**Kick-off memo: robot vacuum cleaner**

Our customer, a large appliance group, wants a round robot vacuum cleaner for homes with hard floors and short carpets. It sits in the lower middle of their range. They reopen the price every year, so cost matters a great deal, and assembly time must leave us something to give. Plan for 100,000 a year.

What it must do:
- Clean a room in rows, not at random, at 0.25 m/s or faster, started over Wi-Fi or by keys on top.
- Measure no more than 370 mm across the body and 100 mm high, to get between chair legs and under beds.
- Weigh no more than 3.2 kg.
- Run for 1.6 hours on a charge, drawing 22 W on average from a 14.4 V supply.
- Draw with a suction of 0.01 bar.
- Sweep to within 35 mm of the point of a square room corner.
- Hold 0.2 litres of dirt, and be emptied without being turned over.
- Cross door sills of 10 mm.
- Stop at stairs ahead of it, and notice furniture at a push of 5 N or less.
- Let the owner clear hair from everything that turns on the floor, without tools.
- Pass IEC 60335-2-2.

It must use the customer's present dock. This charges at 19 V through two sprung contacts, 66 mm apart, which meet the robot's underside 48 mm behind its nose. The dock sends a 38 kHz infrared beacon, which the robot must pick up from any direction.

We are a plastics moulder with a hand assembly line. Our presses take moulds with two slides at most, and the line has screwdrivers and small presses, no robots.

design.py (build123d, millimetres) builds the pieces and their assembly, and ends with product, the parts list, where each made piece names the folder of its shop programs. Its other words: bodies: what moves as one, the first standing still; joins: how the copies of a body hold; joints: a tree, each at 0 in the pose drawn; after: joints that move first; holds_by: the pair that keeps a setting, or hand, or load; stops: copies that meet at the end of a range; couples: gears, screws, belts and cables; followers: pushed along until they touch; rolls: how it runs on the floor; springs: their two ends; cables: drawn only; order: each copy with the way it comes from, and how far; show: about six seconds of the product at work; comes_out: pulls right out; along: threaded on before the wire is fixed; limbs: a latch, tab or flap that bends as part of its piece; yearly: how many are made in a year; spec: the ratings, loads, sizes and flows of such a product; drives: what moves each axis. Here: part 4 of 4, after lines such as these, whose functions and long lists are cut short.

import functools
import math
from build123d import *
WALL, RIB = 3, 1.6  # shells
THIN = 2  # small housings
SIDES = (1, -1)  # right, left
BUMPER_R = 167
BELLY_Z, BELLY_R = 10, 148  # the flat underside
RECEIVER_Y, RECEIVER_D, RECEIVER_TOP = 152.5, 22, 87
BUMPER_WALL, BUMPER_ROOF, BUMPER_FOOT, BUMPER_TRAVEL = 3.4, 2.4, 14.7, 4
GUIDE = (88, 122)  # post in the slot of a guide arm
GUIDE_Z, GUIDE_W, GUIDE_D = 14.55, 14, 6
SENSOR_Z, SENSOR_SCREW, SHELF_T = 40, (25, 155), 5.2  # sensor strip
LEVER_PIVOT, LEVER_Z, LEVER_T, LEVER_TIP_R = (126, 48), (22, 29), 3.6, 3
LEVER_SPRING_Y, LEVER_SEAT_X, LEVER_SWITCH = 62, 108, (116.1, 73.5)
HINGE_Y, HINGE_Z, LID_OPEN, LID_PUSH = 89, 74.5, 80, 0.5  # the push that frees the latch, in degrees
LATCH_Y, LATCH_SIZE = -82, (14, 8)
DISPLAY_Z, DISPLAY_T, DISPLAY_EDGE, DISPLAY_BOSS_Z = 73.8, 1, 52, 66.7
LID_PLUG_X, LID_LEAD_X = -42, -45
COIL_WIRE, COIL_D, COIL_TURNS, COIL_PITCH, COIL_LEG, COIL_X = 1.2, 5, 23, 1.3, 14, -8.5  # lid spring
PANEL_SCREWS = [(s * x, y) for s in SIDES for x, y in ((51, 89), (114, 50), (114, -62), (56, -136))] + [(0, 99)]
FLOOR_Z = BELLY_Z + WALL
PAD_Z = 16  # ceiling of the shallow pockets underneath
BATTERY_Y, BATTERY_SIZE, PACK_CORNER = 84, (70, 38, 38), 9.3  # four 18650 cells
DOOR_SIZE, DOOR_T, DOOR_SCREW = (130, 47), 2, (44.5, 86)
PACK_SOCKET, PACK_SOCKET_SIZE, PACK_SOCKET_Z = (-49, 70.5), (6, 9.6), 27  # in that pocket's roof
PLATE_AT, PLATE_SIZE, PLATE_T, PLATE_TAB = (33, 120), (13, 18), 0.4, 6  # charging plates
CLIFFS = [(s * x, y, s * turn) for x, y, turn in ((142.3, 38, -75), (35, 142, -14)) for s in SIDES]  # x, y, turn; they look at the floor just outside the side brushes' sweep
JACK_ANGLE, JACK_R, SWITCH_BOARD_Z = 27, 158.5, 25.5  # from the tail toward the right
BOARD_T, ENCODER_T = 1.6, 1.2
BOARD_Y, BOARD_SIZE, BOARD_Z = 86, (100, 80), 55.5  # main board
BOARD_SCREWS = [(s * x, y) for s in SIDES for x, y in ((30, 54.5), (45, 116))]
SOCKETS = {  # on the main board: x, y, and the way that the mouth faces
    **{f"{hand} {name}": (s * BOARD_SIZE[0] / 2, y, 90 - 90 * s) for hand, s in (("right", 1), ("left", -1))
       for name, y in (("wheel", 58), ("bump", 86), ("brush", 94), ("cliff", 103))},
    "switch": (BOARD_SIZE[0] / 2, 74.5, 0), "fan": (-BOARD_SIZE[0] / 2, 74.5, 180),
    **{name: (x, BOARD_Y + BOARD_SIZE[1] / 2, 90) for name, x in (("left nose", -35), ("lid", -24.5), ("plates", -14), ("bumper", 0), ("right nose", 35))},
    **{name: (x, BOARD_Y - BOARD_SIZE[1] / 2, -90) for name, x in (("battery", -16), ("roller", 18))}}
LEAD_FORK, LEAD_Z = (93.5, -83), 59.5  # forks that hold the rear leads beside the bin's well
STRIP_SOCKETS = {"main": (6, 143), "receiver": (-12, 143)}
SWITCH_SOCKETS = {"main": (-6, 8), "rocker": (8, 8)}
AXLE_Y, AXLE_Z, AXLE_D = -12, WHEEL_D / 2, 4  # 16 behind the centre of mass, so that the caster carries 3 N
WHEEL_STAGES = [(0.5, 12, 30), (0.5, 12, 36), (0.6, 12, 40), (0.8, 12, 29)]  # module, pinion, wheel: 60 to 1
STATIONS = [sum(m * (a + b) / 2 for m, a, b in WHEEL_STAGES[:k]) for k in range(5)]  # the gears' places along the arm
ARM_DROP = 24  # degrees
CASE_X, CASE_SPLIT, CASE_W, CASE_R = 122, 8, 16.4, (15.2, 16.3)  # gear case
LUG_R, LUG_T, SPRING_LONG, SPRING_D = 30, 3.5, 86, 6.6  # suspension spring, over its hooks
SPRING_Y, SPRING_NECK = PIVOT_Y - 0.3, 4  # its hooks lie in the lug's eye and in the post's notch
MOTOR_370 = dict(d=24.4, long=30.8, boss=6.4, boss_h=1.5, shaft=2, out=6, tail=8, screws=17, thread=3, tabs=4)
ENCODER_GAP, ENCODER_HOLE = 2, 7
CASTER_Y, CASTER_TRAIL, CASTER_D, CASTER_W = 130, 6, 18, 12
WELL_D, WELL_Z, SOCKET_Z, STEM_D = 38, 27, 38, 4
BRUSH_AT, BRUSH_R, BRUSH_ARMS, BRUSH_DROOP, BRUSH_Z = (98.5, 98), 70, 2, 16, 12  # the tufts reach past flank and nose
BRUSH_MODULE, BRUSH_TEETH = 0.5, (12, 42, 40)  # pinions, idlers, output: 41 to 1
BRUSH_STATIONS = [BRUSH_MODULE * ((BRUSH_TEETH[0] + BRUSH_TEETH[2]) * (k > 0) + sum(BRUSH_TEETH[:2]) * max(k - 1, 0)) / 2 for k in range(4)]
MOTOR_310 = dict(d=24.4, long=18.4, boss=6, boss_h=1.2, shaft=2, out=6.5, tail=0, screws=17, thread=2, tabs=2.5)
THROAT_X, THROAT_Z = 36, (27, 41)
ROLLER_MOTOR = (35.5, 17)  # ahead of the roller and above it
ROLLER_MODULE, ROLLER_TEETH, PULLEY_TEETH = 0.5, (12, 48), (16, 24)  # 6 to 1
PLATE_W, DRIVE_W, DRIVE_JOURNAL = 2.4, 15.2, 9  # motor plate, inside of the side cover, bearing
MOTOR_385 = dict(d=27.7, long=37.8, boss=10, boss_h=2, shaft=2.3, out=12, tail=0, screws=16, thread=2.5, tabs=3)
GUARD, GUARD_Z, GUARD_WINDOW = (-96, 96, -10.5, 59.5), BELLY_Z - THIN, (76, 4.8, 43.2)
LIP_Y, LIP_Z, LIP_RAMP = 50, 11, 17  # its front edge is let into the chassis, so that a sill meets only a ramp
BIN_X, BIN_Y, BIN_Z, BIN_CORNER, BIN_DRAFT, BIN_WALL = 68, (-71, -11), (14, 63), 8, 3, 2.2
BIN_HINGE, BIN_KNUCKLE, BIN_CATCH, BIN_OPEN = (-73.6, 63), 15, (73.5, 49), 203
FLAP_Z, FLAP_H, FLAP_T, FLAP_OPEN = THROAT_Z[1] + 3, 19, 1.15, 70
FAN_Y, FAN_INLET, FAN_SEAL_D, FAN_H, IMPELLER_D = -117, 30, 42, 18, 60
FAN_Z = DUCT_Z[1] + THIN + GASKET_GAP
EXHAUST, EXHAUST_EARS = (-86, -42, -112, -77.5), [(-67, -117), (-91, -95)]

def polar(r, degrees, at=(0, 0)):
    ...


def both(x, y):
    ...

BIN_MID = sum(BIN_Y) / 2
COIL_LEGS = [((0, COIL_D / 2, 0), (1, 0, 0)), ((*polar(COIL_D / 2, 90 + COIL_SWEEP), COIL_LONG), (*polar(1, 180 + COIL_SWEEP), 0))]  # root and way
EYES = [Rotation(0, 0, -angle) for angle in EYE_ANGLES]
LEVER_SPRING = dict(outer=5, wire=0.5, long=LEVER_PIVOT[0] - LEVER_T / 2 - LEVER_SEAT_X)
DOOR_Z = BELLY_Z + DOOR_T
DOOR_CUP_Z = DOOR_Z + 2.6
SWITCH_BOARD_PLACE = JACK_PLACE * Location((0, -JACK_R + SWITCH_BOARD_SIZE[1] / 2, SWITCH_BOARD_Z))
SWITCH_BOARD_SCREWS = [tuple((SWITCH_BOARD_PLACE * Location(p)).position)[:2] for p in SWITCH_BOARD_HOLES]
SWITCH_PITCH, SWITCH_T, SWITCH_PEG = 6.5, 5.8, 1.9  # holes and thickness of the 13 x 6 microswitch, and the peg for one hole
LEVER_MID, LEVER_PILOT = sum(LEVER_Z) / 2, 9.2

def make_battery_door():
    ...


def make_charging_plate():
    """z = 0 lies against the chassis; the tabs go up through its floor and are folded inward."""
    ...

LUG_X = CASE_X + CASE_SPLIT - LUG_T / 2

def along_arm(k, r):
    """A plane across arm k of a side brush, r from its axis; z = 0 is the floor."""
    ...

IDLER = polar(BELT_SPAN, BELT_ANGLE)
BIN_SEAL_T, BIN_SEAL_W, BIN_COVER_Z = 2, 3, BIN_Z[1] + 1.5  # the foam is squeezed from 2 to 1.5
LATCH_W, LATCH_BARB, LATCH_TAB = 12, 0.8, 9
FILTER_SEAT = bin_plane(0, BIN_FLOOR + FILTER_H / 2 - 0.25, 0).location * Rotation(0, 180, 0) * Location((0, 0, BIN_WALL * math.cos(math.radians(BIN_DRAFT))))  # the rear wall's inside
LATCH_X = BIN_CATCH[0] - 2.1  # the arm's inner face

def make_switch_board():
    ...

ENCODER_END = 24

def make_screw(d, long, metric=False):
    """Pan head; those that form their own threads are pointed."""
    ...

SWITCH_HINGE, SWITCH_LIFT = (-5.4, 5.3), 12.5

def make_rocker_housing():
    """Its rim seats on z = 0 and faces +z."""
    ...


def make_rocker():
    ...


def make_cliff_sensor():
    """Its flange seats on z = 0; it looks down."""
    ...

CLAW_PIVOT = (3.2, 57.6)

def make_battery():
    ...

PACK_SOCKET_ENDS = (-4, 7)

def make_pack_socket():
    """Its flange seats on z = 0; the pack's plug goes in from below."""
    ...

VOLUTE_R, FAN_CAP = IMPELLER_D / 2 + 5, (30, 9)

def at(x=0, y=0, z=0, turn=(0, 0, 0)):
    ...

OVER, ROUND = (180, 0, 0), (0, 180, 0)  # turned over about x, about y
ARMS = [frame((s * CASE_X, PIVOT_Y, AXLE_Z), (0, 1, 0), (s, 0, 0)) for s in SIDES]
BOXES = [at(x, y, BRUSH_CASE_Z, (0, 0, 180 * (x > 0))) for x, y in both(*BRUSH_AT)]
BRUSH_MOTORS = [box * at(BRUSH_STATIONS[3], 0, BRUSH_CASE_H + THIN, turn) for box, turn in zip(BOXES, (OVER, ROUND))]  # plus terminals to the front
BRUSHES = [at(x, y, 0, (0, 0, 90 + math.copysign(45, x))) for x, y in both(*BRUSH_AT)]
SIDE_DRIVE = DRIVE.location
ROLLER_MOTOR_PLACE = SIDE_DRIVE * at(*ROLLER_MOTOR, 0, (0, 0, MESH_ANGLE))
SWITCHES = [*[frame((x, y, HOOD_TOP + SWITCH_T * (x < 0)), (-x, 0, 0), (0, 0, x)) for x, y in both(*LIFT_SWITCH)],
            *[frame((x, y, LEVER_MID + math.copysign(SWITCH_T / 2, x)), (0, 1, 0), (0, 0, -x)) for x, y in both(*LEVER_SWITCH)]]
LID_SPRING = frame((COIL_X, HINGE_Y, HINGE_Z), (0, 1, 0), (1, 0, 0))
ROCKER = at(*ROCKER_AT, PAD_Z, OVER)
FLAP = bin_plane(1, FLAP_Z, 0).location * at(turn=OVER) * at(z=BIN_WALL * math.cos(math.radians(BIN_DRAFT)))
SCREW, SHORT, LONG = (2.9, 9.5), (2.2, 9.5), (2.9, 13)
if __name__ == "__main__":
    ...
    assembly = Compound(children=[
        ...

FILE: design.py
        SWITCH_BOARD_PLACE * make_switch_board(),  # Switch board-1
        *[at(*p, z + BOARD_T) * make_screw(*SCREW) for places, z in ((BOARD_SCREWS, BOARD_Z), (SWITCH_BOARD_SCREWS, SWITCH_BOARD_Z)) for p in places],  # Board screw
        ROCKER * make_rocker_housing(),  # Main switch-1
        ROCKER * make_rocker(),  # Rocker-1
        *[at(x, y, PAD_Z + WALL, (0, 0, turn)) * make_cliff_sensor() for x, y, turn in CLIFFS],  # Cliff sensor
        *[at(*p, BELLY_Z) * make_charging_plate() for p in both(*PLATE_AT)],  # Charging plate
        at(*PACK_SOCKET, PACK_SOCKET_Z) * make_pack_socket(),  # Pack socket-1
        at(0, BATTERY_Y, DOOR_Z) * make_battery(),  # Battery-1
        at() * make_battery_door(),  # Battery door-1
        *[at(*p, DOOR_CUP_Z - DOOR_T, OVER) * make_screw(*SCREW) for p in both(*DOOR_SCREW)],  # Door screw
    ])


# ---------------------------------------------------------------- product

BLACK, SHELL, WHITE, GREY = "black plastic", "#262626 plastic", "white plastic", "grey plastic"
POM = "acetal (POM)"
HANDS = ("right", "left")
X, Y, UP, DOWN = [1, 0, 0], [0, 1, 0], [0, 0, 1], [0, 0, -1]
WHEEL_RPM, BRUSH_RPM, ROLLER_RPM, FAN_RPM = 90, 140, 1100, 13000
LEVER_SWING, SWITCH_SWING, CLAW_OPEN, BIN_LIFT, BIN_LATCH = 3.7, 10.5, 14, 80, 5


def made(material, finish, *names, **more):
    return {name: {"folder": name.lower().replace(" ", "_"), "material": material, "finish": finish, **more} for name in names}


def bought(what, *names, **more):
    return {name: {"bought": what, **more} for name in names}


def motor(what, size, name, grams):
    holes = [{"male": False, "d": size["thread"], "pitch": {2: 0.4, 2.5: 0.45, 3: 0.5}[size["thread"]], "from": [0, y, 0], "to": [0, y, -4]} for y in (size["screws"] / 2, -size["screws"] / 2)]
    return bought(what, name, material="steel", finish="zinc steel", grams=grams - 0.7, threads=holes) | bought(what, f"{name} shaft", material="steel", finish="steel", grams=0.7)


def copies(name, count=1, side=0):
    """The first so many copies of a piece, or the next so many, which are those of the left side."""
    return [f"{name}-{count * side + n + 1}" for n in range(count)]


def each(side, *names):
    return [f"{name}-{side + 1}" for name in names]


def joined(names, other, how):
    return [[name, other, how] for name in names]


def hinge(name, on, place, axis, **more):
    return {"name": name, "type": "hinge", "on": on, "moves": name, "at": list(place), "axis": list(axis), **more}


def point(place, x=0, y=0, z=0):
    return [round(v, 3) for v in (place * at(x, y, z)).position]


def way(place, x=0, y=0, z=1):
    return [round(b - a, 3) for a, b in zip(point(place), point(place, x, y, z))]


def mesh(follows, drive, teeth, between):
    """teeth: of the follower, of the driver."""
    return {"follows": follows, "drive": drive, "ratio": -teeth[1] / teeth[0], "between": between}


def put(names, source=UP, travel=90, **more):
    return {"put": names if isinstance(names, list) else [names], "from": source, "travel": travel, **more}


def group(name, first, *steps):
    return {"group": name, "steps": [{"put": first if isinstance(first, list) else [first]}, *steps]}


def wheel_module(k):
    hand, s, arm = HANDS[k], SIDES[k], ARMS[k]
    case, lid, cradle, hood = each(0, *[f"{hand.title()} {name}" for name in ("gear case", "gear lid", "cradle", "hood")])
    can, shaft, pinion_, magnet, encoder, first, second, third, axle, axle_gear, hub, tyre, spring, switch, lever = each(
        k, "Wheel motor", "Wheel motor shaft", "Motor pinion", "Encoder magnet", "Encoder board", "First gear", "Second gear", "Third gear",
        "Axle", "Axle gear", "Wheel hub", "Tyre", "Wheel spring", "Microswitch", "Microswitch lever")
    bushes, pins, screws, motor_screws = copies("Axle bush", 2, k), copies("Gear pin", 3, k), copies("Case screw", 3, k), copies("Wheel motor screw", 2, k)
    train = [f"{hand} {name}" for name in ("wheel rotor", "first gear", "second gear", "third gear", "wheel")]
    gears, out, inward = [pinion_, first, second, third, axle_gear], [s, 0, 0], [-s, 0, 0]
    return {
        "bodies": {f"{hand} arm": [case, lid, can, encoder, *bushes, *pins, *screws, *motor_screws], f"{hand} lift lever": [lever],
                   **dict(zip(train, ([shaft, pinion_, magnet], [first], [second], [third], [axle, axle_gear, hub, tyre])))},
        "joins": [*joined(bushes + pins, case, "press"), [pinion_, shaft, "press"], [magnet, shaft, "glue"], [encoder, can, "solder"],
                  *joined([axle_gear, hub], axle, "press"), [tyre, hub, "press"]],  # the tyre is stretched over the rim's keys
        "joints": [hinge(f"{hand} arm", "chassis", point(arm, z=CASE_SPLIT), [-1, 0, 0], range=[0, ARM_DROP], lifted=True),
                   *[hinge(name, f"{hand} arm", point(arm, x, 0, CASE_SPLIT), [-1, 0, 0]) for name, x in zip(train, STATIONS)],
                   hinge(f"{hand} lift lever", "chassis", point(SWITCHES[k], *SWITCH_HINGE, SWITCH_T / 2), way(SWITCHES[k], z=-1), range=[0, SWITCH_SWING])],
        "stops": [{"joint": f"{hand} arm", "at": angle, "between": [case, hood]} for angle in (0, ARM_DROP)],
        "couples": [mesh(train[n], train[n + 1], WHEEL_STAGES[n][1:], gears[n:n + 2]) for n in (3, 2, 1, 0)],
        "followers": [{"joint": f"{hand} lift lever", "between": [lever, lid], "toward": -1}],
        "springs": [{"copy": spring, "from": [f"{hand} arm", [s * LUG_X, SPRING_Y, AXLE_Z + LUG_R]], "to": ["chassis", [s * LUG_X, SPRING_Y + SPRING_LONG, AXLE_Z + LUG_R]]}],
        "drives": [{"joint": f"{hand} wheel", "by": [can, shaft], "rated": 0.1, "peak": 0.3, "speed": 6 * WHEEL_RPM}],
        "order": [
            group(f"{hand} axle", axle, put(axle_gear, inward, 30)),
            group(f"{hand} wheel", hub, put(tyre, out, 20)),
            group(f"{hand} arm", case, put(bushes[0], inward, 20), put([bushes[1], *pins], out, 35), put([can, shaft], inward, 40), put(motor_screws, out, 20), put(pinion_, out, 20),
                  put(f"@{hand} axle", out, 40), put(f"@{hand} wheel", inward, 45),  # the wheel is pressed on while an anvil can still back the axle's head
                  put(first, out, 20), put(second, out, 20), put(third, out, 20), put(lid, out, 20), put(screws, out, 25), put(encoder, inward, 15), put(magnet, inward, 15)),
            group(f"{hand} module", cradle, put(f"@{hand} arm"), put(hood), put(copies("Hood screw", 2, k)), put([switch, lever]), put(each(k, "Switch screw")), put(spring)),
            put(f"@{hand} module"), put(copies("Module screw", 3, k))]}


def side_brush(k):
    hand, box = HANDS[k], BOXES[k]
    case, lid, can, shaft, output, washer, hub, brush, lower = each(
        k, "Brush case", "Brush lid", "Brush motor", "Brush motor shaft", "Brush shaft", "Felt washer", "Brush hub", "Side brush", "Brush gear")
    upper, pinion_ = each(k + 2, "Brush gear", "Motor pinion")
    pins, tufts = copies("Brush pin", 2, k), copies("Tuft", BRUSH_ARMS, k)
    train = [f"{hand} {name}" for name in ("brush", "lower brush gear", "upper brush gear", "brush rotor")]
    gears = [output, lower, upper, pinion_]
    return {
        "bodies": dict(zip(train, ([output, washer, hub, brush, *tufts], [lower], [upper], [shaft, pinion_]))),
        "joins": [*joined(pins, case, "press"), [pinion_, shaft, "press"], *[[brush, insert, "overmould"] for insert in (hub, *tufts)],
                  [washer, hub, "glue"], [hub, output, "snap"]],
        "joints": [hinge(name, "chassis", point(box, x, 0, THIN), [0, 0, SIDES[k]]) for name, x in zip(train, BRUSH_STATIONS)],
        "couples": [mesh(train[n + 1], train[n], (BRUSH_TEETH[0], BRUSH_TEETH[1 + (n == 0)]), [gears[n + 1], gears[n]]) for n in range(3)],
        "drives": [{"joint": f"{hand} brush", "by": [can, shaft], "rated": 0.03, "peak": 0.1, "speed": 6 * BRUSH_RPM}],
        "order": [
            group(f"{hand} brush motor", lid, put([can, shaft]), put(copies("Brush motor screw", 2, k), DOWN), put(pinion_, DOWN)),
            group(f"{hand} gearbox", case, put(pins), put(output), put(lower), put(upper), put(f"@{hand} brush motor")),
            put(f"@{hand} gearbox"), put(copies("Gearbox screw", 3, k)),
            group(f"{hand} brush", brush, put(hub, DOWN, 20), *[put(tuft, way(BRUSHES[k] * along_arm(n, 0).location), 20) for n, tuft in enumerate(tufts)], put(washer)),
            put(f"@{hand} brush", DOWN)]}


def bumper_lever(k):
    hand, s = HANDS[k], SIDES[k]
    lever, spring, washer, screw = each(k, "Bumper lever", "Lever spring", "Lever washer", "Lever screw")
    switch, blade = each(k + 2, "Microswitch", "Microswitch lever")
    return {
        "bodies": {f"{hand} lever": [lever], f"{hand} bump lever": [blade]},
        "joints": [hinge(f"{hand} lever", "chassis", (s * LEVER_PIVOT[0], LEVER_PIVOT[1], LEVER_MID), [0, 0, s], range=[0, LEVER_SWING]),
                   hinge(f"{hand} bump lever", "chassis", point(SWITCHES[k + 2], *SWITCH_HINGE, SWITCH_T / 2), way(SWITCHES[k + 2], z=-1), range=[0, SWITCH_SWING])],
        "followers": [{"joint": f"{hand} lever", "between": [lever, "Bumper-1"], "toward": -1}, {"joint": f"{hand} bump lever", "between": [blade, lever], "toward": -1}],
        "springs": [{"copy": spring, "from": ["chassis", [s * LEVER_SEAT_X, LEVER_SPRING_Y, LEVER_MID]], "to": [f"{hand} lever", [s * (LEVER_SEAT_X + LEVER_SPRING["long"]), LEVER_SPRING_Y, LEVER_MID]]}],
        "order": [put([switch, blade]), put(each(k + 2, "Switch screw")), group(f"{hand} lever", lever, put(spring, [-s, 0, 0], 20)), put(f"@{hand} lever"), put(washer), put(screw)]}


UNITS = [unit(k) for unit in (wheel_module, side_brush, bumper_lever) for k in (0, 1)]


def gathered(word):
    return [item for unit in UNITS for item in unit.get(word, [])]


def plug(name, *pins):
    """Where cores leave their socket on the main board; pins: their places along it, which rise with their numbers."""
    x, y, turn = SOCKETS[name]
    return [["chassis", [*polar(along, turn + 90, polar(-1.5, turn, (x, y))), BOARD_Z + BOARD_T + 2.4], [*polar(1, turn), 0]] for along in pins]


def lead(d, colours, starts, between, ends, s=1):
    """Cores side by side, each from its start to the end that is listed with it; the points between lie on the chassis, mirrored for the left side."""
    middle = lambda terminals: sum((Vector(t[1]) for t in terminals), Vector()) / len(terminals)
    points = [middle(starts), *[Vector(s * x, y, z) for x, y, z in between], middle(ends)]
    ways = [((b - a).normalized() + (c - b).normalized()).normalized() for a, b, c in zip(points, points[1:], points[2:])]
    aside = [Vector(-w.Y, w.X).normalized() for w in ways]
    lanes = sorted(range(len(colours)), key=lambda k: Vector(starts[k][1]).dot(aside[0]))
    rounded = lambda v: [round(n, 3) for n in v]
    return [{"d": d, "finish": f"{colour} plastic", "through": [
        starts[k], *[["chassis", rounded(p + n * (d + 0.1) * (lanes.index(k) - (len(colours) - 1) / 2)), rounded(w)] for p, w, n in zip(points[1:], ways, aside)], ends[k]]} for k, colour in enumerate(colours)]


POLES = ("red", "black")


def switch_tags(k, heading):
    return [["chassis", point(SWITCHES[k], x, -5, SWITCH_T / 2), heading] for x in (-5.08, 0)]


def motor_tags(place, size, heading, along=1):
    """Plus, then minus. Fed so, a motor turns clockwise as seen from its shaft's end."""
    return [["chassis", point(place, 0, s * size["d"] / 3, -size["long"] - along * size["tabs"]), heading] for s in SIDES]


def side_leads(k):
    hand, s = HANDS[k], SIDES[k]
    cliff, nose = [[["chassis", [*at_[:2], PAD_Z + WALL + 8], DOWN]] for at_ in (CLIFFS[k], CLIFFS[k + 2])]
    return [
        *lead(1, [*POLES, "brown", "yellow", "blue"], plug(f"{hand} wheel", *range(-6, 3, 2)), [(61, 54 - 2 * s, 59), (66, 30, 55), (76, 10, 48), (85, -6, 42), (86, -24, 35)],
              [[f"{hand} arm", point(ARMS[k] * at(z=-MOTOR_370["long"] - ENCODER_GAP - ENCODER_T - 2.4), ENCODER_END, along), [0, -1, 0]] for along in range(4, -5, -2)], s),
        *lead(1.2, ["white", "black"], plug(f"{hand} wheel", 4, 6), [(66, 52 + 5 * s, 63), (74, 34, 60), (85, -4, 60), (95, -27, 62), (105, -31, 68.5), (118, -31, 70), (132, -30, 70), (139, -29, 63), (140, -33, 56)],
              switch_tags(k, [0, -1, 0])[::-s], s),
        *lead(1.2, ["white", "black"], plug(f"{hand} bump", -1, 1), [(66, 83, 59), (82, 80, 50), (96, 76, 38), (102, 72, 28)], switch_tags(k + 2, [s, 0, 0])[::s], s),
        *lead(1.2, POLES, plug(f"{hand} brush", s, -s), [(55.5, 95, 62), (58.5, 98, 66)], motor_tags(BRUSH_MOTORS[k], MOTOR_310, DOWN), s),
        *lead(2, ["black"], plug(f"{hand} cliff", 0), [(62, 109, 59), (82, 109, 53), (112, 90, 46), (137, 52, 42)], cliff, s),
        *lead(2, ["black"], plug(f"{hand} nose", 0), [(36.5, 132, 56), (37, 135, 42)], nose, s),
    ]


def switch_socket(name, *pins):
    x, y = SWITCH_SOCKETS[name]
    return [["chassis", point(SWITCH_BOARD_PLACE, x + along, y, BOARD_T + 7), DOWN] for along in pins]


def strip_socket(name, along=0):
    x, y = STRIP_SOCKETS[name]
    return ["bumper", [x + along, y, SENSOR_Z + BOARD_T + 6], DOWN]


def plate_tab(s):
    return [["chassis", [s * PLATE_AT[0], PLATE_AT[1] + PLATE_SIZE[1] / 2 - 2, FLOOR_Z + PLATE_T], DOWN]]


def lid_core(k):
    """One of the four cores of the lid's ribbon, which has half a twist in its front loop.
    It is plugged in from the open front after the top is on; its loops allow that, and pay out as the lid opens."""
    start, x, end = LID_PLUG_X + 1.5 - k, LID_LEAD_X + 1.5 - k, plug("lid", 2 * k - 3)[0]
    return {"d": 0.8, "finish": "white plastic", "through": [
        ["lid", [start, DISPLAY_EDGE, DISPLAY_Z + DISPLAY_T + 1.4], Y], ["lid", [x, 74, 75.5], Y], ["chassis", [x, 83, 69], [0, 1, -1]], ["chassis", [x, 93, 66.5], Y],
        ["chassis", [x, 110, 66], Y], ["chassis", [x, 128, 63.5], Y], ["chassis", [x, 139, 63], Y], ["chassis", [(x + end[1][0]) / 2, 148, 64 - 1.5 * k], X],
        ["chassis", [end[1][0], 139, end[1][2]], [0, -1, 0]], [end[0], end[1], [0, -1, 0]]]}


def bumper_core(k):
    """One of the seven cores of the bumper's lead; its loop lets the bumper stand 100 off while it is plugged in."""
    pin, y = 2 * k - 6, STRIP_SOCKETS["main"][1] + 1.1 * (k - 3)
    return {"d": 1, "finish": f"{['red', *['grey'] * 5, 'black'][k]} plastic", "through": [
        *plug("bumper", pin), ["chassis", [14, y, 63], X], ["chassis", [50, y, 64], X], ["chassis", [55, y, 59.5], DOWN], ["bumper", [50, y, 55], [-1, 0, 0]],
        ["bumper", [20, y, 57], [-1, 0, 0]], strip_socket("main", pin)]}


PACK_CORES = {"red": -2.5, "white": 0, "black": 2.5}  # plus, thermistor and minus, along their socket


def pack_core(colour):
    """The pack's own lead, 90 long, lies on the door along the pack's rounded edge; it lets the pack be laid beside the bay while plugged in."""
    (x, y), pin, r = PACK_SOCKET, PACK_CORES[colour], 4.6
    lane, low = BATTERY_Y - BATTERY_SIZE[1] / 2 + 1.8 + 0.6 * pin, DOOR_Z + 0.75
    edge = DOOR_Z + PACK_CORNER - math.sqrt(PACK_CORNER ** 2 - (PACK_CORNER - 1.8 - 0.6 * pin) ** 2)
    way_ = [((32, lane, edge), [-1, 0, -0.5]), ((16, lane, low), [-1, 0, 0]), ((-32, lane, low), [-1, 0, 0]), ((x + r, y + pin, low), [-1, 0, 0]), ((x, y + pin, low + r), UP),
            ((x, y + pin, PACK_SOCKET_Z + PACK_SOCKET_ENDS[0]), UP)]
    return {"d": 1.4, "finish": f"{colour} plastic", "through": [["chassis", list(place), heading] for place, heading in way_]}


product = {
    "name": "Cleaner robot vacuum cleaner",
    "yearly": 100000,
    "pieces": {
        **made("ABS", SHELL, "Top shell", "Top panel", "Bumper"),
        **made("PC", SHELL, "Lid face"),
        **made("PC", SHELL, "Receiver cap"),
        **made("PC", "#1a1012 plastic", "Bumper window"),
        **made("PC", BLACK, "Lid frame"),
        **made("ABS", BLACK, "Chassis", "Battery door", "Light mask", "Eye hood", "Right cradle", "Left cradle", "Right hood", "Left hood", "Roller tray", "Fan duct", "Exhaust hood"),
        **made("PA6", BLACK, "Right gear case", "Left gear case", "Right gear lid", "Left gear lid", "Brush case", "Brush lid", "Motor plate", "Drive cover"),
        **made("ABS", GREY, "Guard", "Roller core"),
        **made("PA6", GREY, "Roller end", "Brush hub"),
        **made(POM, GREY, "Wheel hub"),
        **made("ABS", "clear", "Bin", "Bin cover", "Flap hinge"),
        **made(POM, WHITE, "Motor pinion", "Second gear", "Axle gear", "Brush shaft", "Roller pinion", "Drive pulley", "Bumper lever", "Guide bush", "Roller cap"),
        **made(POM, BLACK, "Caster fork"),
        **made("PA6", "#e8e0c8 plastic", "First gear", "Third gear", "Brush gear", "Idler", "Caster roller"),
        **made("PP", GREY, "Coarse filter", "Inlet flap"),
        **made("fabric", "white fabric", "Filter mesh"),
        **made("TPE", "black rubber", "Side brush"),
        **made("rubber EPDM", "black rubber", "Bumper strip"),
        **made("rubber NR", "black rubber", "Tyre"),
        **made("rubber EPDM", "#c8501e rubber", "Roller blade", "Scraper"),
        # seals and gaskets are soft closed-cell EPDM, ASTM D1056 2A0 (14 kPa at most, squeezed by a quarter), the exhaust block is open-cell; one word for both
        **made("foam", "dark grey foam", "Bin seal", "Filter seal", "Throat gasket", "Duct gasket", "Fan gasket", "Exhaust foam"),
        **made("foam", "dark grey foam", "Key pad"),  # conductive foam
        **made("felt", "grey felt", "Felt washer"),
        **made("stainless steel 304", "steel", "Axle", "Caster stem", "Caster pin", "Roller pin"),
        **made("spring steel", "steel", "Wheel spring", "Lever spring", "Lid spring"),
        **made("brass C260", "nickel", "Charging plate", set=True),
        **made("FR4", "green", "Main board", "Switch board", "Display board", "Sensor strip", "Encoder board"),
        **bought("TAPPING 2.9x9.5", "Shell screw", "Tray screw", "Duct screw", "Exhaust screw", "Board screw", "Door screw"),
        **bought("TAPPING 2.9x13", "Module screw", "Guide screw", "Fan screw"),
        **bought("TAPPING 2.2x9.5", "Panel screw", "Lever screw", "Hood screw", "Case screw", "Gearbox screw", "Cover screw"),
        **bought("TAPPING 2.2x6.5", "Strip screw", "Display screw"),
        **bought("TAPPING 2x12", "Switch screw"),
        **bought("ISO7045 M3x5", "Wheel motor screw"),  # all motor screws come with a locking patch, which these names leave out
        **bought("ISO7045 M2x5", "Brush motor screw"),
        **bought("ISO7045 M2.5x5", "Roller motor screw"),
        **bought("ISO2338 3x90", "Lid pin"),
        **bought("ISO2338 2x15", "Gear pin"),
        **bought("ISO2338 2x14", "Brush pin"),
        **bought("ISO2338 3x16", "Idler pin"),
        **bought("knurled hinge pin 2 x 8, stainless steel", "Bin pin", material="stainless steel", finish="steel", grams=0.2),
        **bought("DIN6799 3.2", "Caster clip"),
        **bought("large or penny washer ISO7093 M3, 9 x 0.8, zinc steel", "Lever washer", "Fan washer", material="mild steel", finish="zinc steel", grams=0.35),
        **bought("brass spacer sleeve 3.1 x 4 x 4", "Fan spacer", material="brass", finish="brass", grams=0.17),
        **bought("sintered bronze bush 4 x 8 x 4", "Axle bush", material="sintered bronze SINT-A50, oil-soaked", finish="bronze", grams=1),
        **bought("sintered bronze bush 3 x 6 x 4", "Roller bush", material="sintered bronze SINT-A50, oil-soaked", finish="bronze", grams=0.6),
        **bought("ring magnet 6 x 2 x 3, magnetised across, neodymium", "Encoder magnet", material="neodymium magnet", finish="nickel", grams=0.57),
        **bought("rubber grommet for a 6 mm hole, 6 x 4, 1.5 mm panel", "Fan grommet", material="rubber", finish="black rubber", grams=0.23, flexible=True),
        **bought("timing belt round-tooth 2 mm, 6 wide, endless, 110 long, 55 teeth", "Belt", material="rubber", finish="black rubber", grams=0.8, flexible=True),
        **motor("brushed DC motor 370 with knurled shaft and tail shaft, 12 V, 5400 rpm, 1.2 A stalled", MOTOR_370, "Wheel motor", 52),
        **motor("brushed DC motor 310 with knurled shaft, 12 V, 5700 rpm, 0.5 A stalled", MOTOR_310, "Brush motor", 28),
        **motor("brushed DC motor RS-385 with knurled 12 mm shaft, 12 V 7 W, 9500 rpm, 3.5 A stalled", MOTOR_385, "Roller motor", 75),
        **bought("brushless fan motor with radial impeller, volute and driver, 14.4 V 14 W, 13000 rpm", "Blower", material="PBT", finish=BLACK, grams=95),
        **bought("brushless fan motor with radial impeller, volute and driver, 14.4 V 14 W, 13000 rpm", "Impeller", material="PBT", finish=WHITE, grams=35),
        **bought("lithium-ion battery pack 4S1P 18650, 14.4 V 2.6 Ah, with protection board, thermistor and lead", "Battery", material="cells in PVC sleeve", finish="blue plastic", grams=200),
        **bought("snap-in keyed connector socket 6 x 9.6, 3-pole, 2.5 pitch, 3 A", "Pack socket", material="PA66", finish=WHITE, grams=0.9),
        **bought("ultra-miniature lever microswitch 12.8 x 5.8, 3 A", "Microswitch", material="PBT", finish=BLACK, grams=0.7),
        **bought("ultra-miniature lever microswitch 12.8 x 5.8, 3 A", "Microswitch lever", material="stainless steel", finish="steel", grams=0.1),
        **bought("rectangular rocker switch 21 x 15, cut-out 19.2 x 13, 1-pole, 6 A", "Main switch", material="PA66", finish=BLACK, grams=3.3),
        **bought("rectangular rocker switch 21 x 15, cut-out 19.2 x 13, 1-pole, 6 A", "Rocker", material="PA66", finish=BLACK, grams=1),
        **bought("snap-in push-push latch 14 x 8", "Latch", material=POM, finish=BLACK, grams=1.4),
        **bought("snap-in push-push latch 14 x 8", "Latch claw", material=POM, finish=BLACK, grams=0.2),
        **bought("snap-in infrared reflex sensor 18 x 8, 3.3 V, with lead", "Cliff sensor", material="PC", finish=BLACK, grams=3),
        **bought("all-round infrared receiver module 38 kHz, 3.3 V, with lead", "Receiver", material="PC", finish=BLACK, grams=1.5),
        **bought("pleated HEPA filter cartridge 72 x 46 x 13", "HEPA filter", material="paper", finish="white", grams=12),
        **bought("tufted nylon strip brush, T-back 4.1, 13.7 high, 147 long", "Bristle strip", material="nylon bristles", finish=BLACK, grams=3, flexible=True),
        **bought("nylon bristle tuft 2.4 x 57", "Tuft", material="nylon bristles", finish=BLACK, grams=0.15, flexible=True),
    },
    "bodies": {
        "chassis": ["Chassis-1"],
        "lid": [*each(0, "Lid face", "Lid frame", "Display board", "Light mask"), *copies("Key pad", 3), *copies("Display screw", 4)],
        "claw": ["Latch claw-1"],
        "bumper": [*each(0, "Bumper", "Bumper window", "Bumper strip", "Receiver cap", "Receiver", "Sensor strip"), *copies("Strip screw", 2), *copies("Eye hood", len(EYES))],
        "caster": each(0, "Caster fork", "Caster stem", "Caster clip", "Caster pin"),
        "caster roller": ["Caster roller-1"],
        "roller": [*each(0, "Roller core", "Roller pin", "Drive pulley"), *copies("Roller end", 2), *copies("Roller blade", 2), *copies("Bristle strip", 2)],
        "idler": ["Idler-1"],
        "roller rotor": each(0, "Roller motor shaft", "Roller pinion"),
        "fan": ["Impeller-1"],
        "bin": [*each(0, "Bin", "Flap hinge", "Coarse filter", "Filter mesh", "HEPA filter", "Filter seal"), *copies("Bin pin", 2)],
        "flap": ["Inlet flap-1"],
        "bin cover": each(0, "Bin cover", "Bin seal"),
        "rocker": ["Rocker-1"],
        **{name: members for unit in UNITS for name, members in unit["bodies"].items()},
    },
    # knurls aren't drawn, and their crests stand 0.05 to 0.1 proud of the sizes given; bushes and gear pins are also shut in at both ends
    "joins": [
        ["Lid face-1", "Lid frame-1", "glue"], *joined(copies("Key pad", 3), "Display board-1", "glue"),
        ["Latch-1", "Top shell-1", "snap"],
        *joined(each(0, "Bumper window", "Bumper strip"), "Bumper-1", "glue"), ["Receiver cap-1", "Bumper-1", "glue"], ["Receiver-1", "Receiver cap-1", "glue"],
        *joined(copies("Eye hood", len(EYES)), "Sensor strip-1", "glue"),
        ["Caster stem-1", "Caster fork-1", "press"], ["Caster pin-1", "Caster fork-1", "snap"],
        *joined(copies("Roller end", 2), "Roller core-1", "glue"), ["Roller pin-1", "Roller end-2", "press"], ["Roller bush-1", "Roller cap-1", "press"],
        ["Idler pin-1", "Motor plate-1", "press"], ["Roller pinion-1", "Roller motor shaft-1", "press"],
        *joined(copies("Bin pin", 2), "Bin-1", "press"), ["Flap hinge-1", "Bin-1", "glue"], ["Bin seal-1", "Bin cover-1", "glue"],
        ["Coarse filter-1", "Filter mesh-1", "overmould"], ["Filter seal-1", "HEPA filter-1", "glue"],
        ["Throat gasket-1", "Roller tray-1", "glue"], *joined(each(0, "Duct gasket", "Fan gasket"), "Fan duct-1", "glue"),
        *joined([*each(0, "Guard", "Main switch", "Pack socket"), *copies("Cliff sensor", 4)], "Chassis-1", "snap"),
        *gathered("joins"),
    ],
    "joints": [
        *gathered("joints"),
        hinge("caster", "chassis", (0, CASTER_Y, WELL_Z), UP),
        hinge("caster roller", "caster", (0, CASTER_Y - CASTER_TRAIL, CASTER_D / 2), [-1, 0, 0]),
        # the drive pulley's two journals, the idler's pin and the gear teeth get PAO grease with PTFE at assembly; the belt stays dry
        *[hinge(name, "chassis", point(SIDE_DRIVE, *p, PLATE_W), [-1, 0, 0]) for name, p in (("roller", (0, 0)), ("idler", IDLER), ("roller rotor", ROLLER_MOTOR))],
        hinge("fan", "chassis", (0, FAN_Y, FAN_Z + FAN_H), UP),
        {"name": "bumper", "type": "slide", "on": "chassis", "moves": "bumper", "at": [0, GUIDE[1], GUIDE_Z], "axis": [0, -1, 0], "range": [0, BUMPER_TRAVEL]},
        hinge("claw", "chassis", (CLAW_PIVOT[0], LATCH_Y, CLAW_PIVOT[1]), Y, range=[0, CLAW_OPEN], holds_by=["Latch claw-1", "Latch-1"]),
        hinge("lid", "chassis", (0, HINGE_Y, HINGE_Z), [-1, 0, 0], range=[-LID_PUSH, LID_OPEN], after={"claw": CLAW_OPEN}, holds_by=["Latch claw-1", "Lid frame-1"]),
        {"name": "bin", "type": "slide", "on": "chassis", "moves": "bin", "at": [0, BIN_MID, BIN_Z[0]], "axis": UP, "range": [0, BIN_LIFT], "comes_out": True, "holds_by": "hand", "after": {"claw": CLAW_OPEN, "lid": LID_OPEN}},
        hinge("bin cover", "bin", (BIN_HINGE[0], BIN_MID, BIN_HINGE[1]), [0, -1, 0], range=[0, BIN_OPEN], holds_by=["Bin cover-1", "Bin-1"],
              after={"claw": CLAW_OPEN, "lid": LID_OPEN, "bin": BIN_LIFT, "bin latch": BIN_LATCH}),
        hinge("flap", "bin", point(FLAP, z=FLAP_T), [-1, 0, 0], range=[0, FLAP_OPEN], holds_by="load"),  # the air lifts it, and its weight shuts it
        hinge("rocker", "chassis", point(ROCKER, z=1), way(ROCKER, 0, 1, 0), range=[0, 20], holds_by=["Rocker-1", "Main switch-1"]),
    ],
    "limbs": [
        {"name": "bin latch", "of": "Bin cover-1", "box": [[LATCH_X - 0.5, BIN_MID - LATCH_W / 2 - 0.1, BIN_CATCH[1] - LATCH_TAB - 1], [LATCH_X + 4, BIN_MID + LATCH_W / 2 + 0.1, BIN_COVER_Z - 0.5]],
         "at": [LATCH_X + 0.8, BIN_MID, BIN_COVER_Z], "axis": Y, "range": [0, BIN_LATCH]},
    ],
    "stops": [
        *gathered("stops"),
        *[{"joint": "bumper", "at": travel, "between": ["Bumper-1", "Guide bush-1"]} for travel in (0, BUMPER_TRAVEL)],
        {"joint": "lid", "at": LID_OPEN, "between": ["Lid frame-1", "Top shell-1"]},
        {"joint": "bin", "at": 0, "between": ["Bin-1", "Chassis-1"]},
        {"joint": "flap", "at": 0, "between": ["Inlet flap-1", "Bin-1"]},
    ],
    "couples": [
        *gathered("couples"),
        {"follows": "idler", "drive": "roller", "between": ["Idler-1", "Drive pulley-1"], "belt": "Belt-1"},
        mesh("roller rotor", "idler", ROLLER_TEETH, ["Roller pinion-1", "Idler-1"]),
    ],
    "followers": gathered("followers"),
    "springs": [
        *gathered("springs"),
        {"copy": "Lid spring-1", **{end: [body, point(LID_SPRING, *(Vector(root) + Vector(heading) * COIL_LEG))] for end, body, (root, heading) in zip(("from", "to"), ("chassis", "lid"), COIL_LEGS)}},
    ],
    "rolls": {"along": Y, "wheels": [["right wheel", "Tyre-1"], ["left wheel", "Tyre-2"], ["caster roller", "Caster roller-1"]]},
    "drives": [
        *gathered("drives"),
        {"joint": "roller", "by": ["Roller motor-1", "Roller motor shaft-1"], "rated": 0.045, "peak": 0.11, "speed": 6 * ROLLER_RPM},  # the peak is what its bridge's limit gives
        {"joint": "fan", "by": ["Blower-1", "Impeller-1"], "rated": 0.008, "peak": 0.016, "speed": 6 * FAN_RPM},
    ],
    # Rails: the pack gives 14.4 V, 1.5 A running and 2.8 A with every drive stalled, through a slow 3 A fuse and the rocker switch, which cut all drives.
    # Plates or jack bring 19 V to a charger chip, which gives the pack 0.6 A and 16.8 V at most, through a 1 A fuse, and watches its thermistor;
    # it needs no controller, so it also wakes a pack that has shut itself off. A step-down converter makes 3.3 V, 0.5 A from the pack or the 19 V.
    # Wheel motors: an H-bridge each, limited to 0.5 A, which also brakes; their leads carry the Hall encoder, and the lift switch shares the plug.
    # Side brush motors and roller motor: an H-bridge each, limited to 0.18 A and 2.1 A, whose shunt shows the controller a jam; two-core leads.
    # These three bridges drive one way only: plus is pin 1 of the brushes' sockets and pin 2 of the roller's. The right brush and the roller have their red core on minus.
    # Fan: own driver; supply, PWM and speed in one lead. Bump switches and cliff sensors: an input and a lead each.
    # Sensor strip and receiver: the bumper's lead. Display and keys: the lid's ribbon.
    # Every lead between two boards runs pin for pin; on both wheel plugs, pins 1 to 5 go to the encoder board and 6 and 7 to the lift switch.
    # The switch board's four cores and each cliff sensor's three lie in a sleeve and are drawn as one cable, and plugs aren't drawn
    "cables": [
        *side_leads(0), *side_leads(1),
        *[pack_core(colour) for colour in PACK_CORES],
        *lead(1.4, list(PACK_CORES), [["chassis", [PACK_SOCKET[0], PACK_SOCKET[1] + along, PACK_SOCKET_Z + PACK_SOCKET_ENDS[1]], UP] for along in PACK_CORES.values()],
              [(-52, 67, 43), (-55, 55, 49), (-49, 40, 52), (-34, 31, 55), (-19, 33, 58.5)], [[body, place, Y] for body, place, _ in plug("battery", *PACK_CORES.values())]),
        *lead(3.5, ["red"], plug("switch", 0), [(66, 68, 58), (73, 40, 55), (80, 10, 54), (91, -12, 53), (92, -45, 55), (*LEAD_FORK, LEAD_Z), (90, -95, 58), (78, -108, 54), (60, -122, 50)], switch_socket("main", 0)),
        *lead(1.8, ["red", "red"], [["chassis", point(ROCKER, x, 0, -20), UP] for x in (0, 7)], [(68, -96, 43), (69, -108, 46)], switch_socket("rocker", -1.25, 1.25)),
        *lead(1.2, [*POLES, "blue", "yellow"], plug("fan", -3, -1, 1, 3), [(68, 68, 58), (80, 40, 56), (92, 0, 53), (92, -45, 55), (*LEAD_FORK, LEAD_Z), (86, -97, 60.5), (56, -110, 60)],
              [["chassis", [*polar(FAN_CAP[0] / 2 - 0.2, 180 + turn, (0, FAN_Y)), FAN_Z + FAN_H + 5], X] for turn in (9, 3, -3, -9)], -1),
        *lead(1.5, POLES, plug("roller", -1.25, 1.25), [(21, 38, 57), (32, 38, 51), (39, 47, 44)], motor_tags(ROLLER_MOTOR_PLACE, MOTOR_385, [0, 1, -1], 0.6)),
        *lead(1.4, ["black"], plug("plates", 1), [(-17, 132, 53), (-29, 131, 34)], plate_tab(-1)),
        *lead(1.4, ["red"], plug("plates", -1), [(-11, 132, 54), (-2, 132, 48), (18, 131, 45), (31, 131, 32)], plate_tab(1)),
        *[bumper_core(k) for k in range(7)],
        *[{"d": 1, "finish": f"{colour} plastic", "through": [["bumper", [along, RECEIVER_Y, RECEIVER_TOP - THIN - 11], DOWN], strip_socket("receiver", along)]}
          for along, colour in zip((2, 0, -2), (*POLES, "white"))],
        *[lid_core(k) for k in range(4)],
    ],
    "order": [
        {"put": ["Chassis-1"]},
        put(copies("Charging plate", 2), DOWN, 20), put(copies("Cliff sensor", 4)), put(each(0, "Main switch", "Rocker", "Pack socket"), DOWN, 40),
        group("caster roller", "Caster roller-1", put("Caster pin-1", X, 25)),
        group("caster", "Caster fork-1", put("Caster stem-1", DOWN, 45), put("@caster roller", DOWN, 25)),
        put("@caster", DOWN, 45), put("Caster clip-1", [-1, 0, 0], 10),
        group("roller end", "Roller end-2", put("Roller pin-1", X, 30)),
        group("roller cap", "Roller cap-1", put("Roller bush-1", X, 10)),
        group("roller", "Roller core-1", put([*copies("Roller blade", 2), *copies("Bristle strip", 2)], X, 155), put("Roller end-1", X, 20), put("@roller end", [-1, 0, 0], 20), put("@roller cap", [-1, 0, 0], 20)),
        group("roller motor", "Motor plate-1", put("Idler pin-1", X, 25), put(each(0, "Roller motor", "Roller motor shaft"), [-1, 0, 0], 25), put(copies("Roller motor screw", 2), X, 25),
              put("Roller pinion-1", X, 25), put("Idler-1", X, 25)),
        # the roller is put in ahead of its drive; in use it is tilted onto the peg from below
        group("roller unit", "Roller tray-1", put("Throat gasket-1", [0, -1, 0], 10), put("@roller", DOWN, 50), put("@roller motor", X, 65), put("Belt-1", X, 25), put("Drive pulley-1", X, 35),
              put("Drive cover-1", X, 25), put(copies("Cover screw", 3), X, 25)),
        put("@roller unit"), put(copies("Tray screw", 4)),
        *gathered("order"),
        group("duct", "Fan duct-1", put("Duct gasket-1", Y, 10), put("Fan gasket-1")),
        put("@duct"), put(copies("Duct screw", 2)), put("Exhaust foam-1"),
        group("blower", each(0, "Blower", "Impeller"), put(copies("Fan grommet", 2)), put(copies("Fan spacer", 2))),
        put(copies("Fan washer", 2)), put("@blower"), put(copies("Fan washer", 2, 1)), put(copies("Fan screw", 2)), put("Exhaust hood-1"), put(copies("Exhaust screw", 2)),
        put(each(0, "Main board", "Switch board")), put(copies("Board screw", 6)),
        group("bin cover", "Bin cover-1", put("Bin seal-1", DOWN, 25)),
        group("flap", "Flap hinge-1", put("Inlet flap-1", way(FLAP, z=-1), 10)),
        group("HEPA filter", "HEPA filter-1", put("Filter seal-1", way(FILTER_SEAT, z=-1), 10)),
        group("coarse filter", "Coarse filter-1", put("Filter mesh-1", way(FILTER_SEAT, z=-1), 10)),

        group("bin", "Bin-1", put("@flap", path=[[0, -6, 0], [0, 0, 50]]), put("@HEPA filter"), put("@coarse filter"), put("@bin cover"), put("Bin pin-1", Y, 30), put("Bin pin-2", [0, -1, 0], 30)),
        group("lid", "Lid frame-1", put("Display board-1"), put(copies("Display screw", 4)), put(["Light mask-1", *copies("Key pad", 3)]), put("Lid face-1"),
              put("Lid spring-1", Y, 30), put("Lid pin-1", X, 140)),
        group("top", "Top shell-1", put(each(0, "Latch", "Latch claw")), put("@bin"), put("@lid", aside={"Latch claw-1": [1.2, 0, 0]}), put("Top panel-1"), put(copies("Panel screw", len(PANEL_SCREWS)), DOWN)),
        put("@top"), put(copies("Shell screw", 6), DOWN),
        group("receiver", "Receiver cap-1", put("Receiver-1", DOWN, 20)),
        group("sensor strip", "Sensor strip-1", put(copies("Eye hood", len(EYES)), UP, 15)),
        group("bumper", "Bumper-1", put(each(0, "Bumper window", "Bumper strip"), Y, 30), put("@receiver", UP, 20), put("@sensor strip", [0, -1, 0], 180), put(copies("Strip screw", 2), DOWN, 45)),
        put("@bumper", Y, 180), put(copies("Guide bush", 2), DOWN, 20), put(copies("Guide screw", 2), DOWN, 30),
        put("Battery-1", DOWN, 50), put("Battery door-1", DOWN, 20), put(copies("Door screw", 2), DOWN, 30),
        group("guard", "Guard-1", put("Scraper-1", UP, 15)), put("@guard", DOWN, 30, turn={"at": [0, GUARD[3], LIP_Z], "axis": X, "angle": 50}),
    ],
    "show": [
        {"light": True, "seconds": 0.4},
        {"move": {"roll": 400, "right brush": 1440, "left brush": 1440, "roller": 4320, "fan": 7200}, "seconds": 2.4, "steady": True},
        {"move": {"bumper": BUMPER_TRAVEL}, "seconds": 0.3},
        {"move": {"bumper": 0, "roll": 300, "right brush": 1800, "left brush": 1800, "roller": 5400, "fan": 9000}, "seconds": 0.7},
        {"move": {"lid": -LID_PUSH, "claw": CLAW_OPEN}, "seconds": 0.2},
        {"move": {"lid": LID_OPEN}, "seconds": 0.9},
        {"move": {"bin": BIN_LIFT}, "seconds": 0.9},
    ],
    "spec": {
        "size": [2 * BUMPER_R, 2 * BUMPER_R, RECEIVER_TOP],
        "grams": 2800,
        "volts": 14.4, "watts": 22, "run_hours": 1.6,
        # the 0.01 bar is a suction, from the throat to the blower
        "flows": [{"of": "air", "bar": 0.01, "in": [0, -4, sum(THROAT_Z) / 2], "out": [sum(EXHAUST[:2]) / 2, sum(EXHAUST[2:]) / 2, FLOOR_Z - 1], "open": {"flap": FLAP_OPEN}}],
    },
}
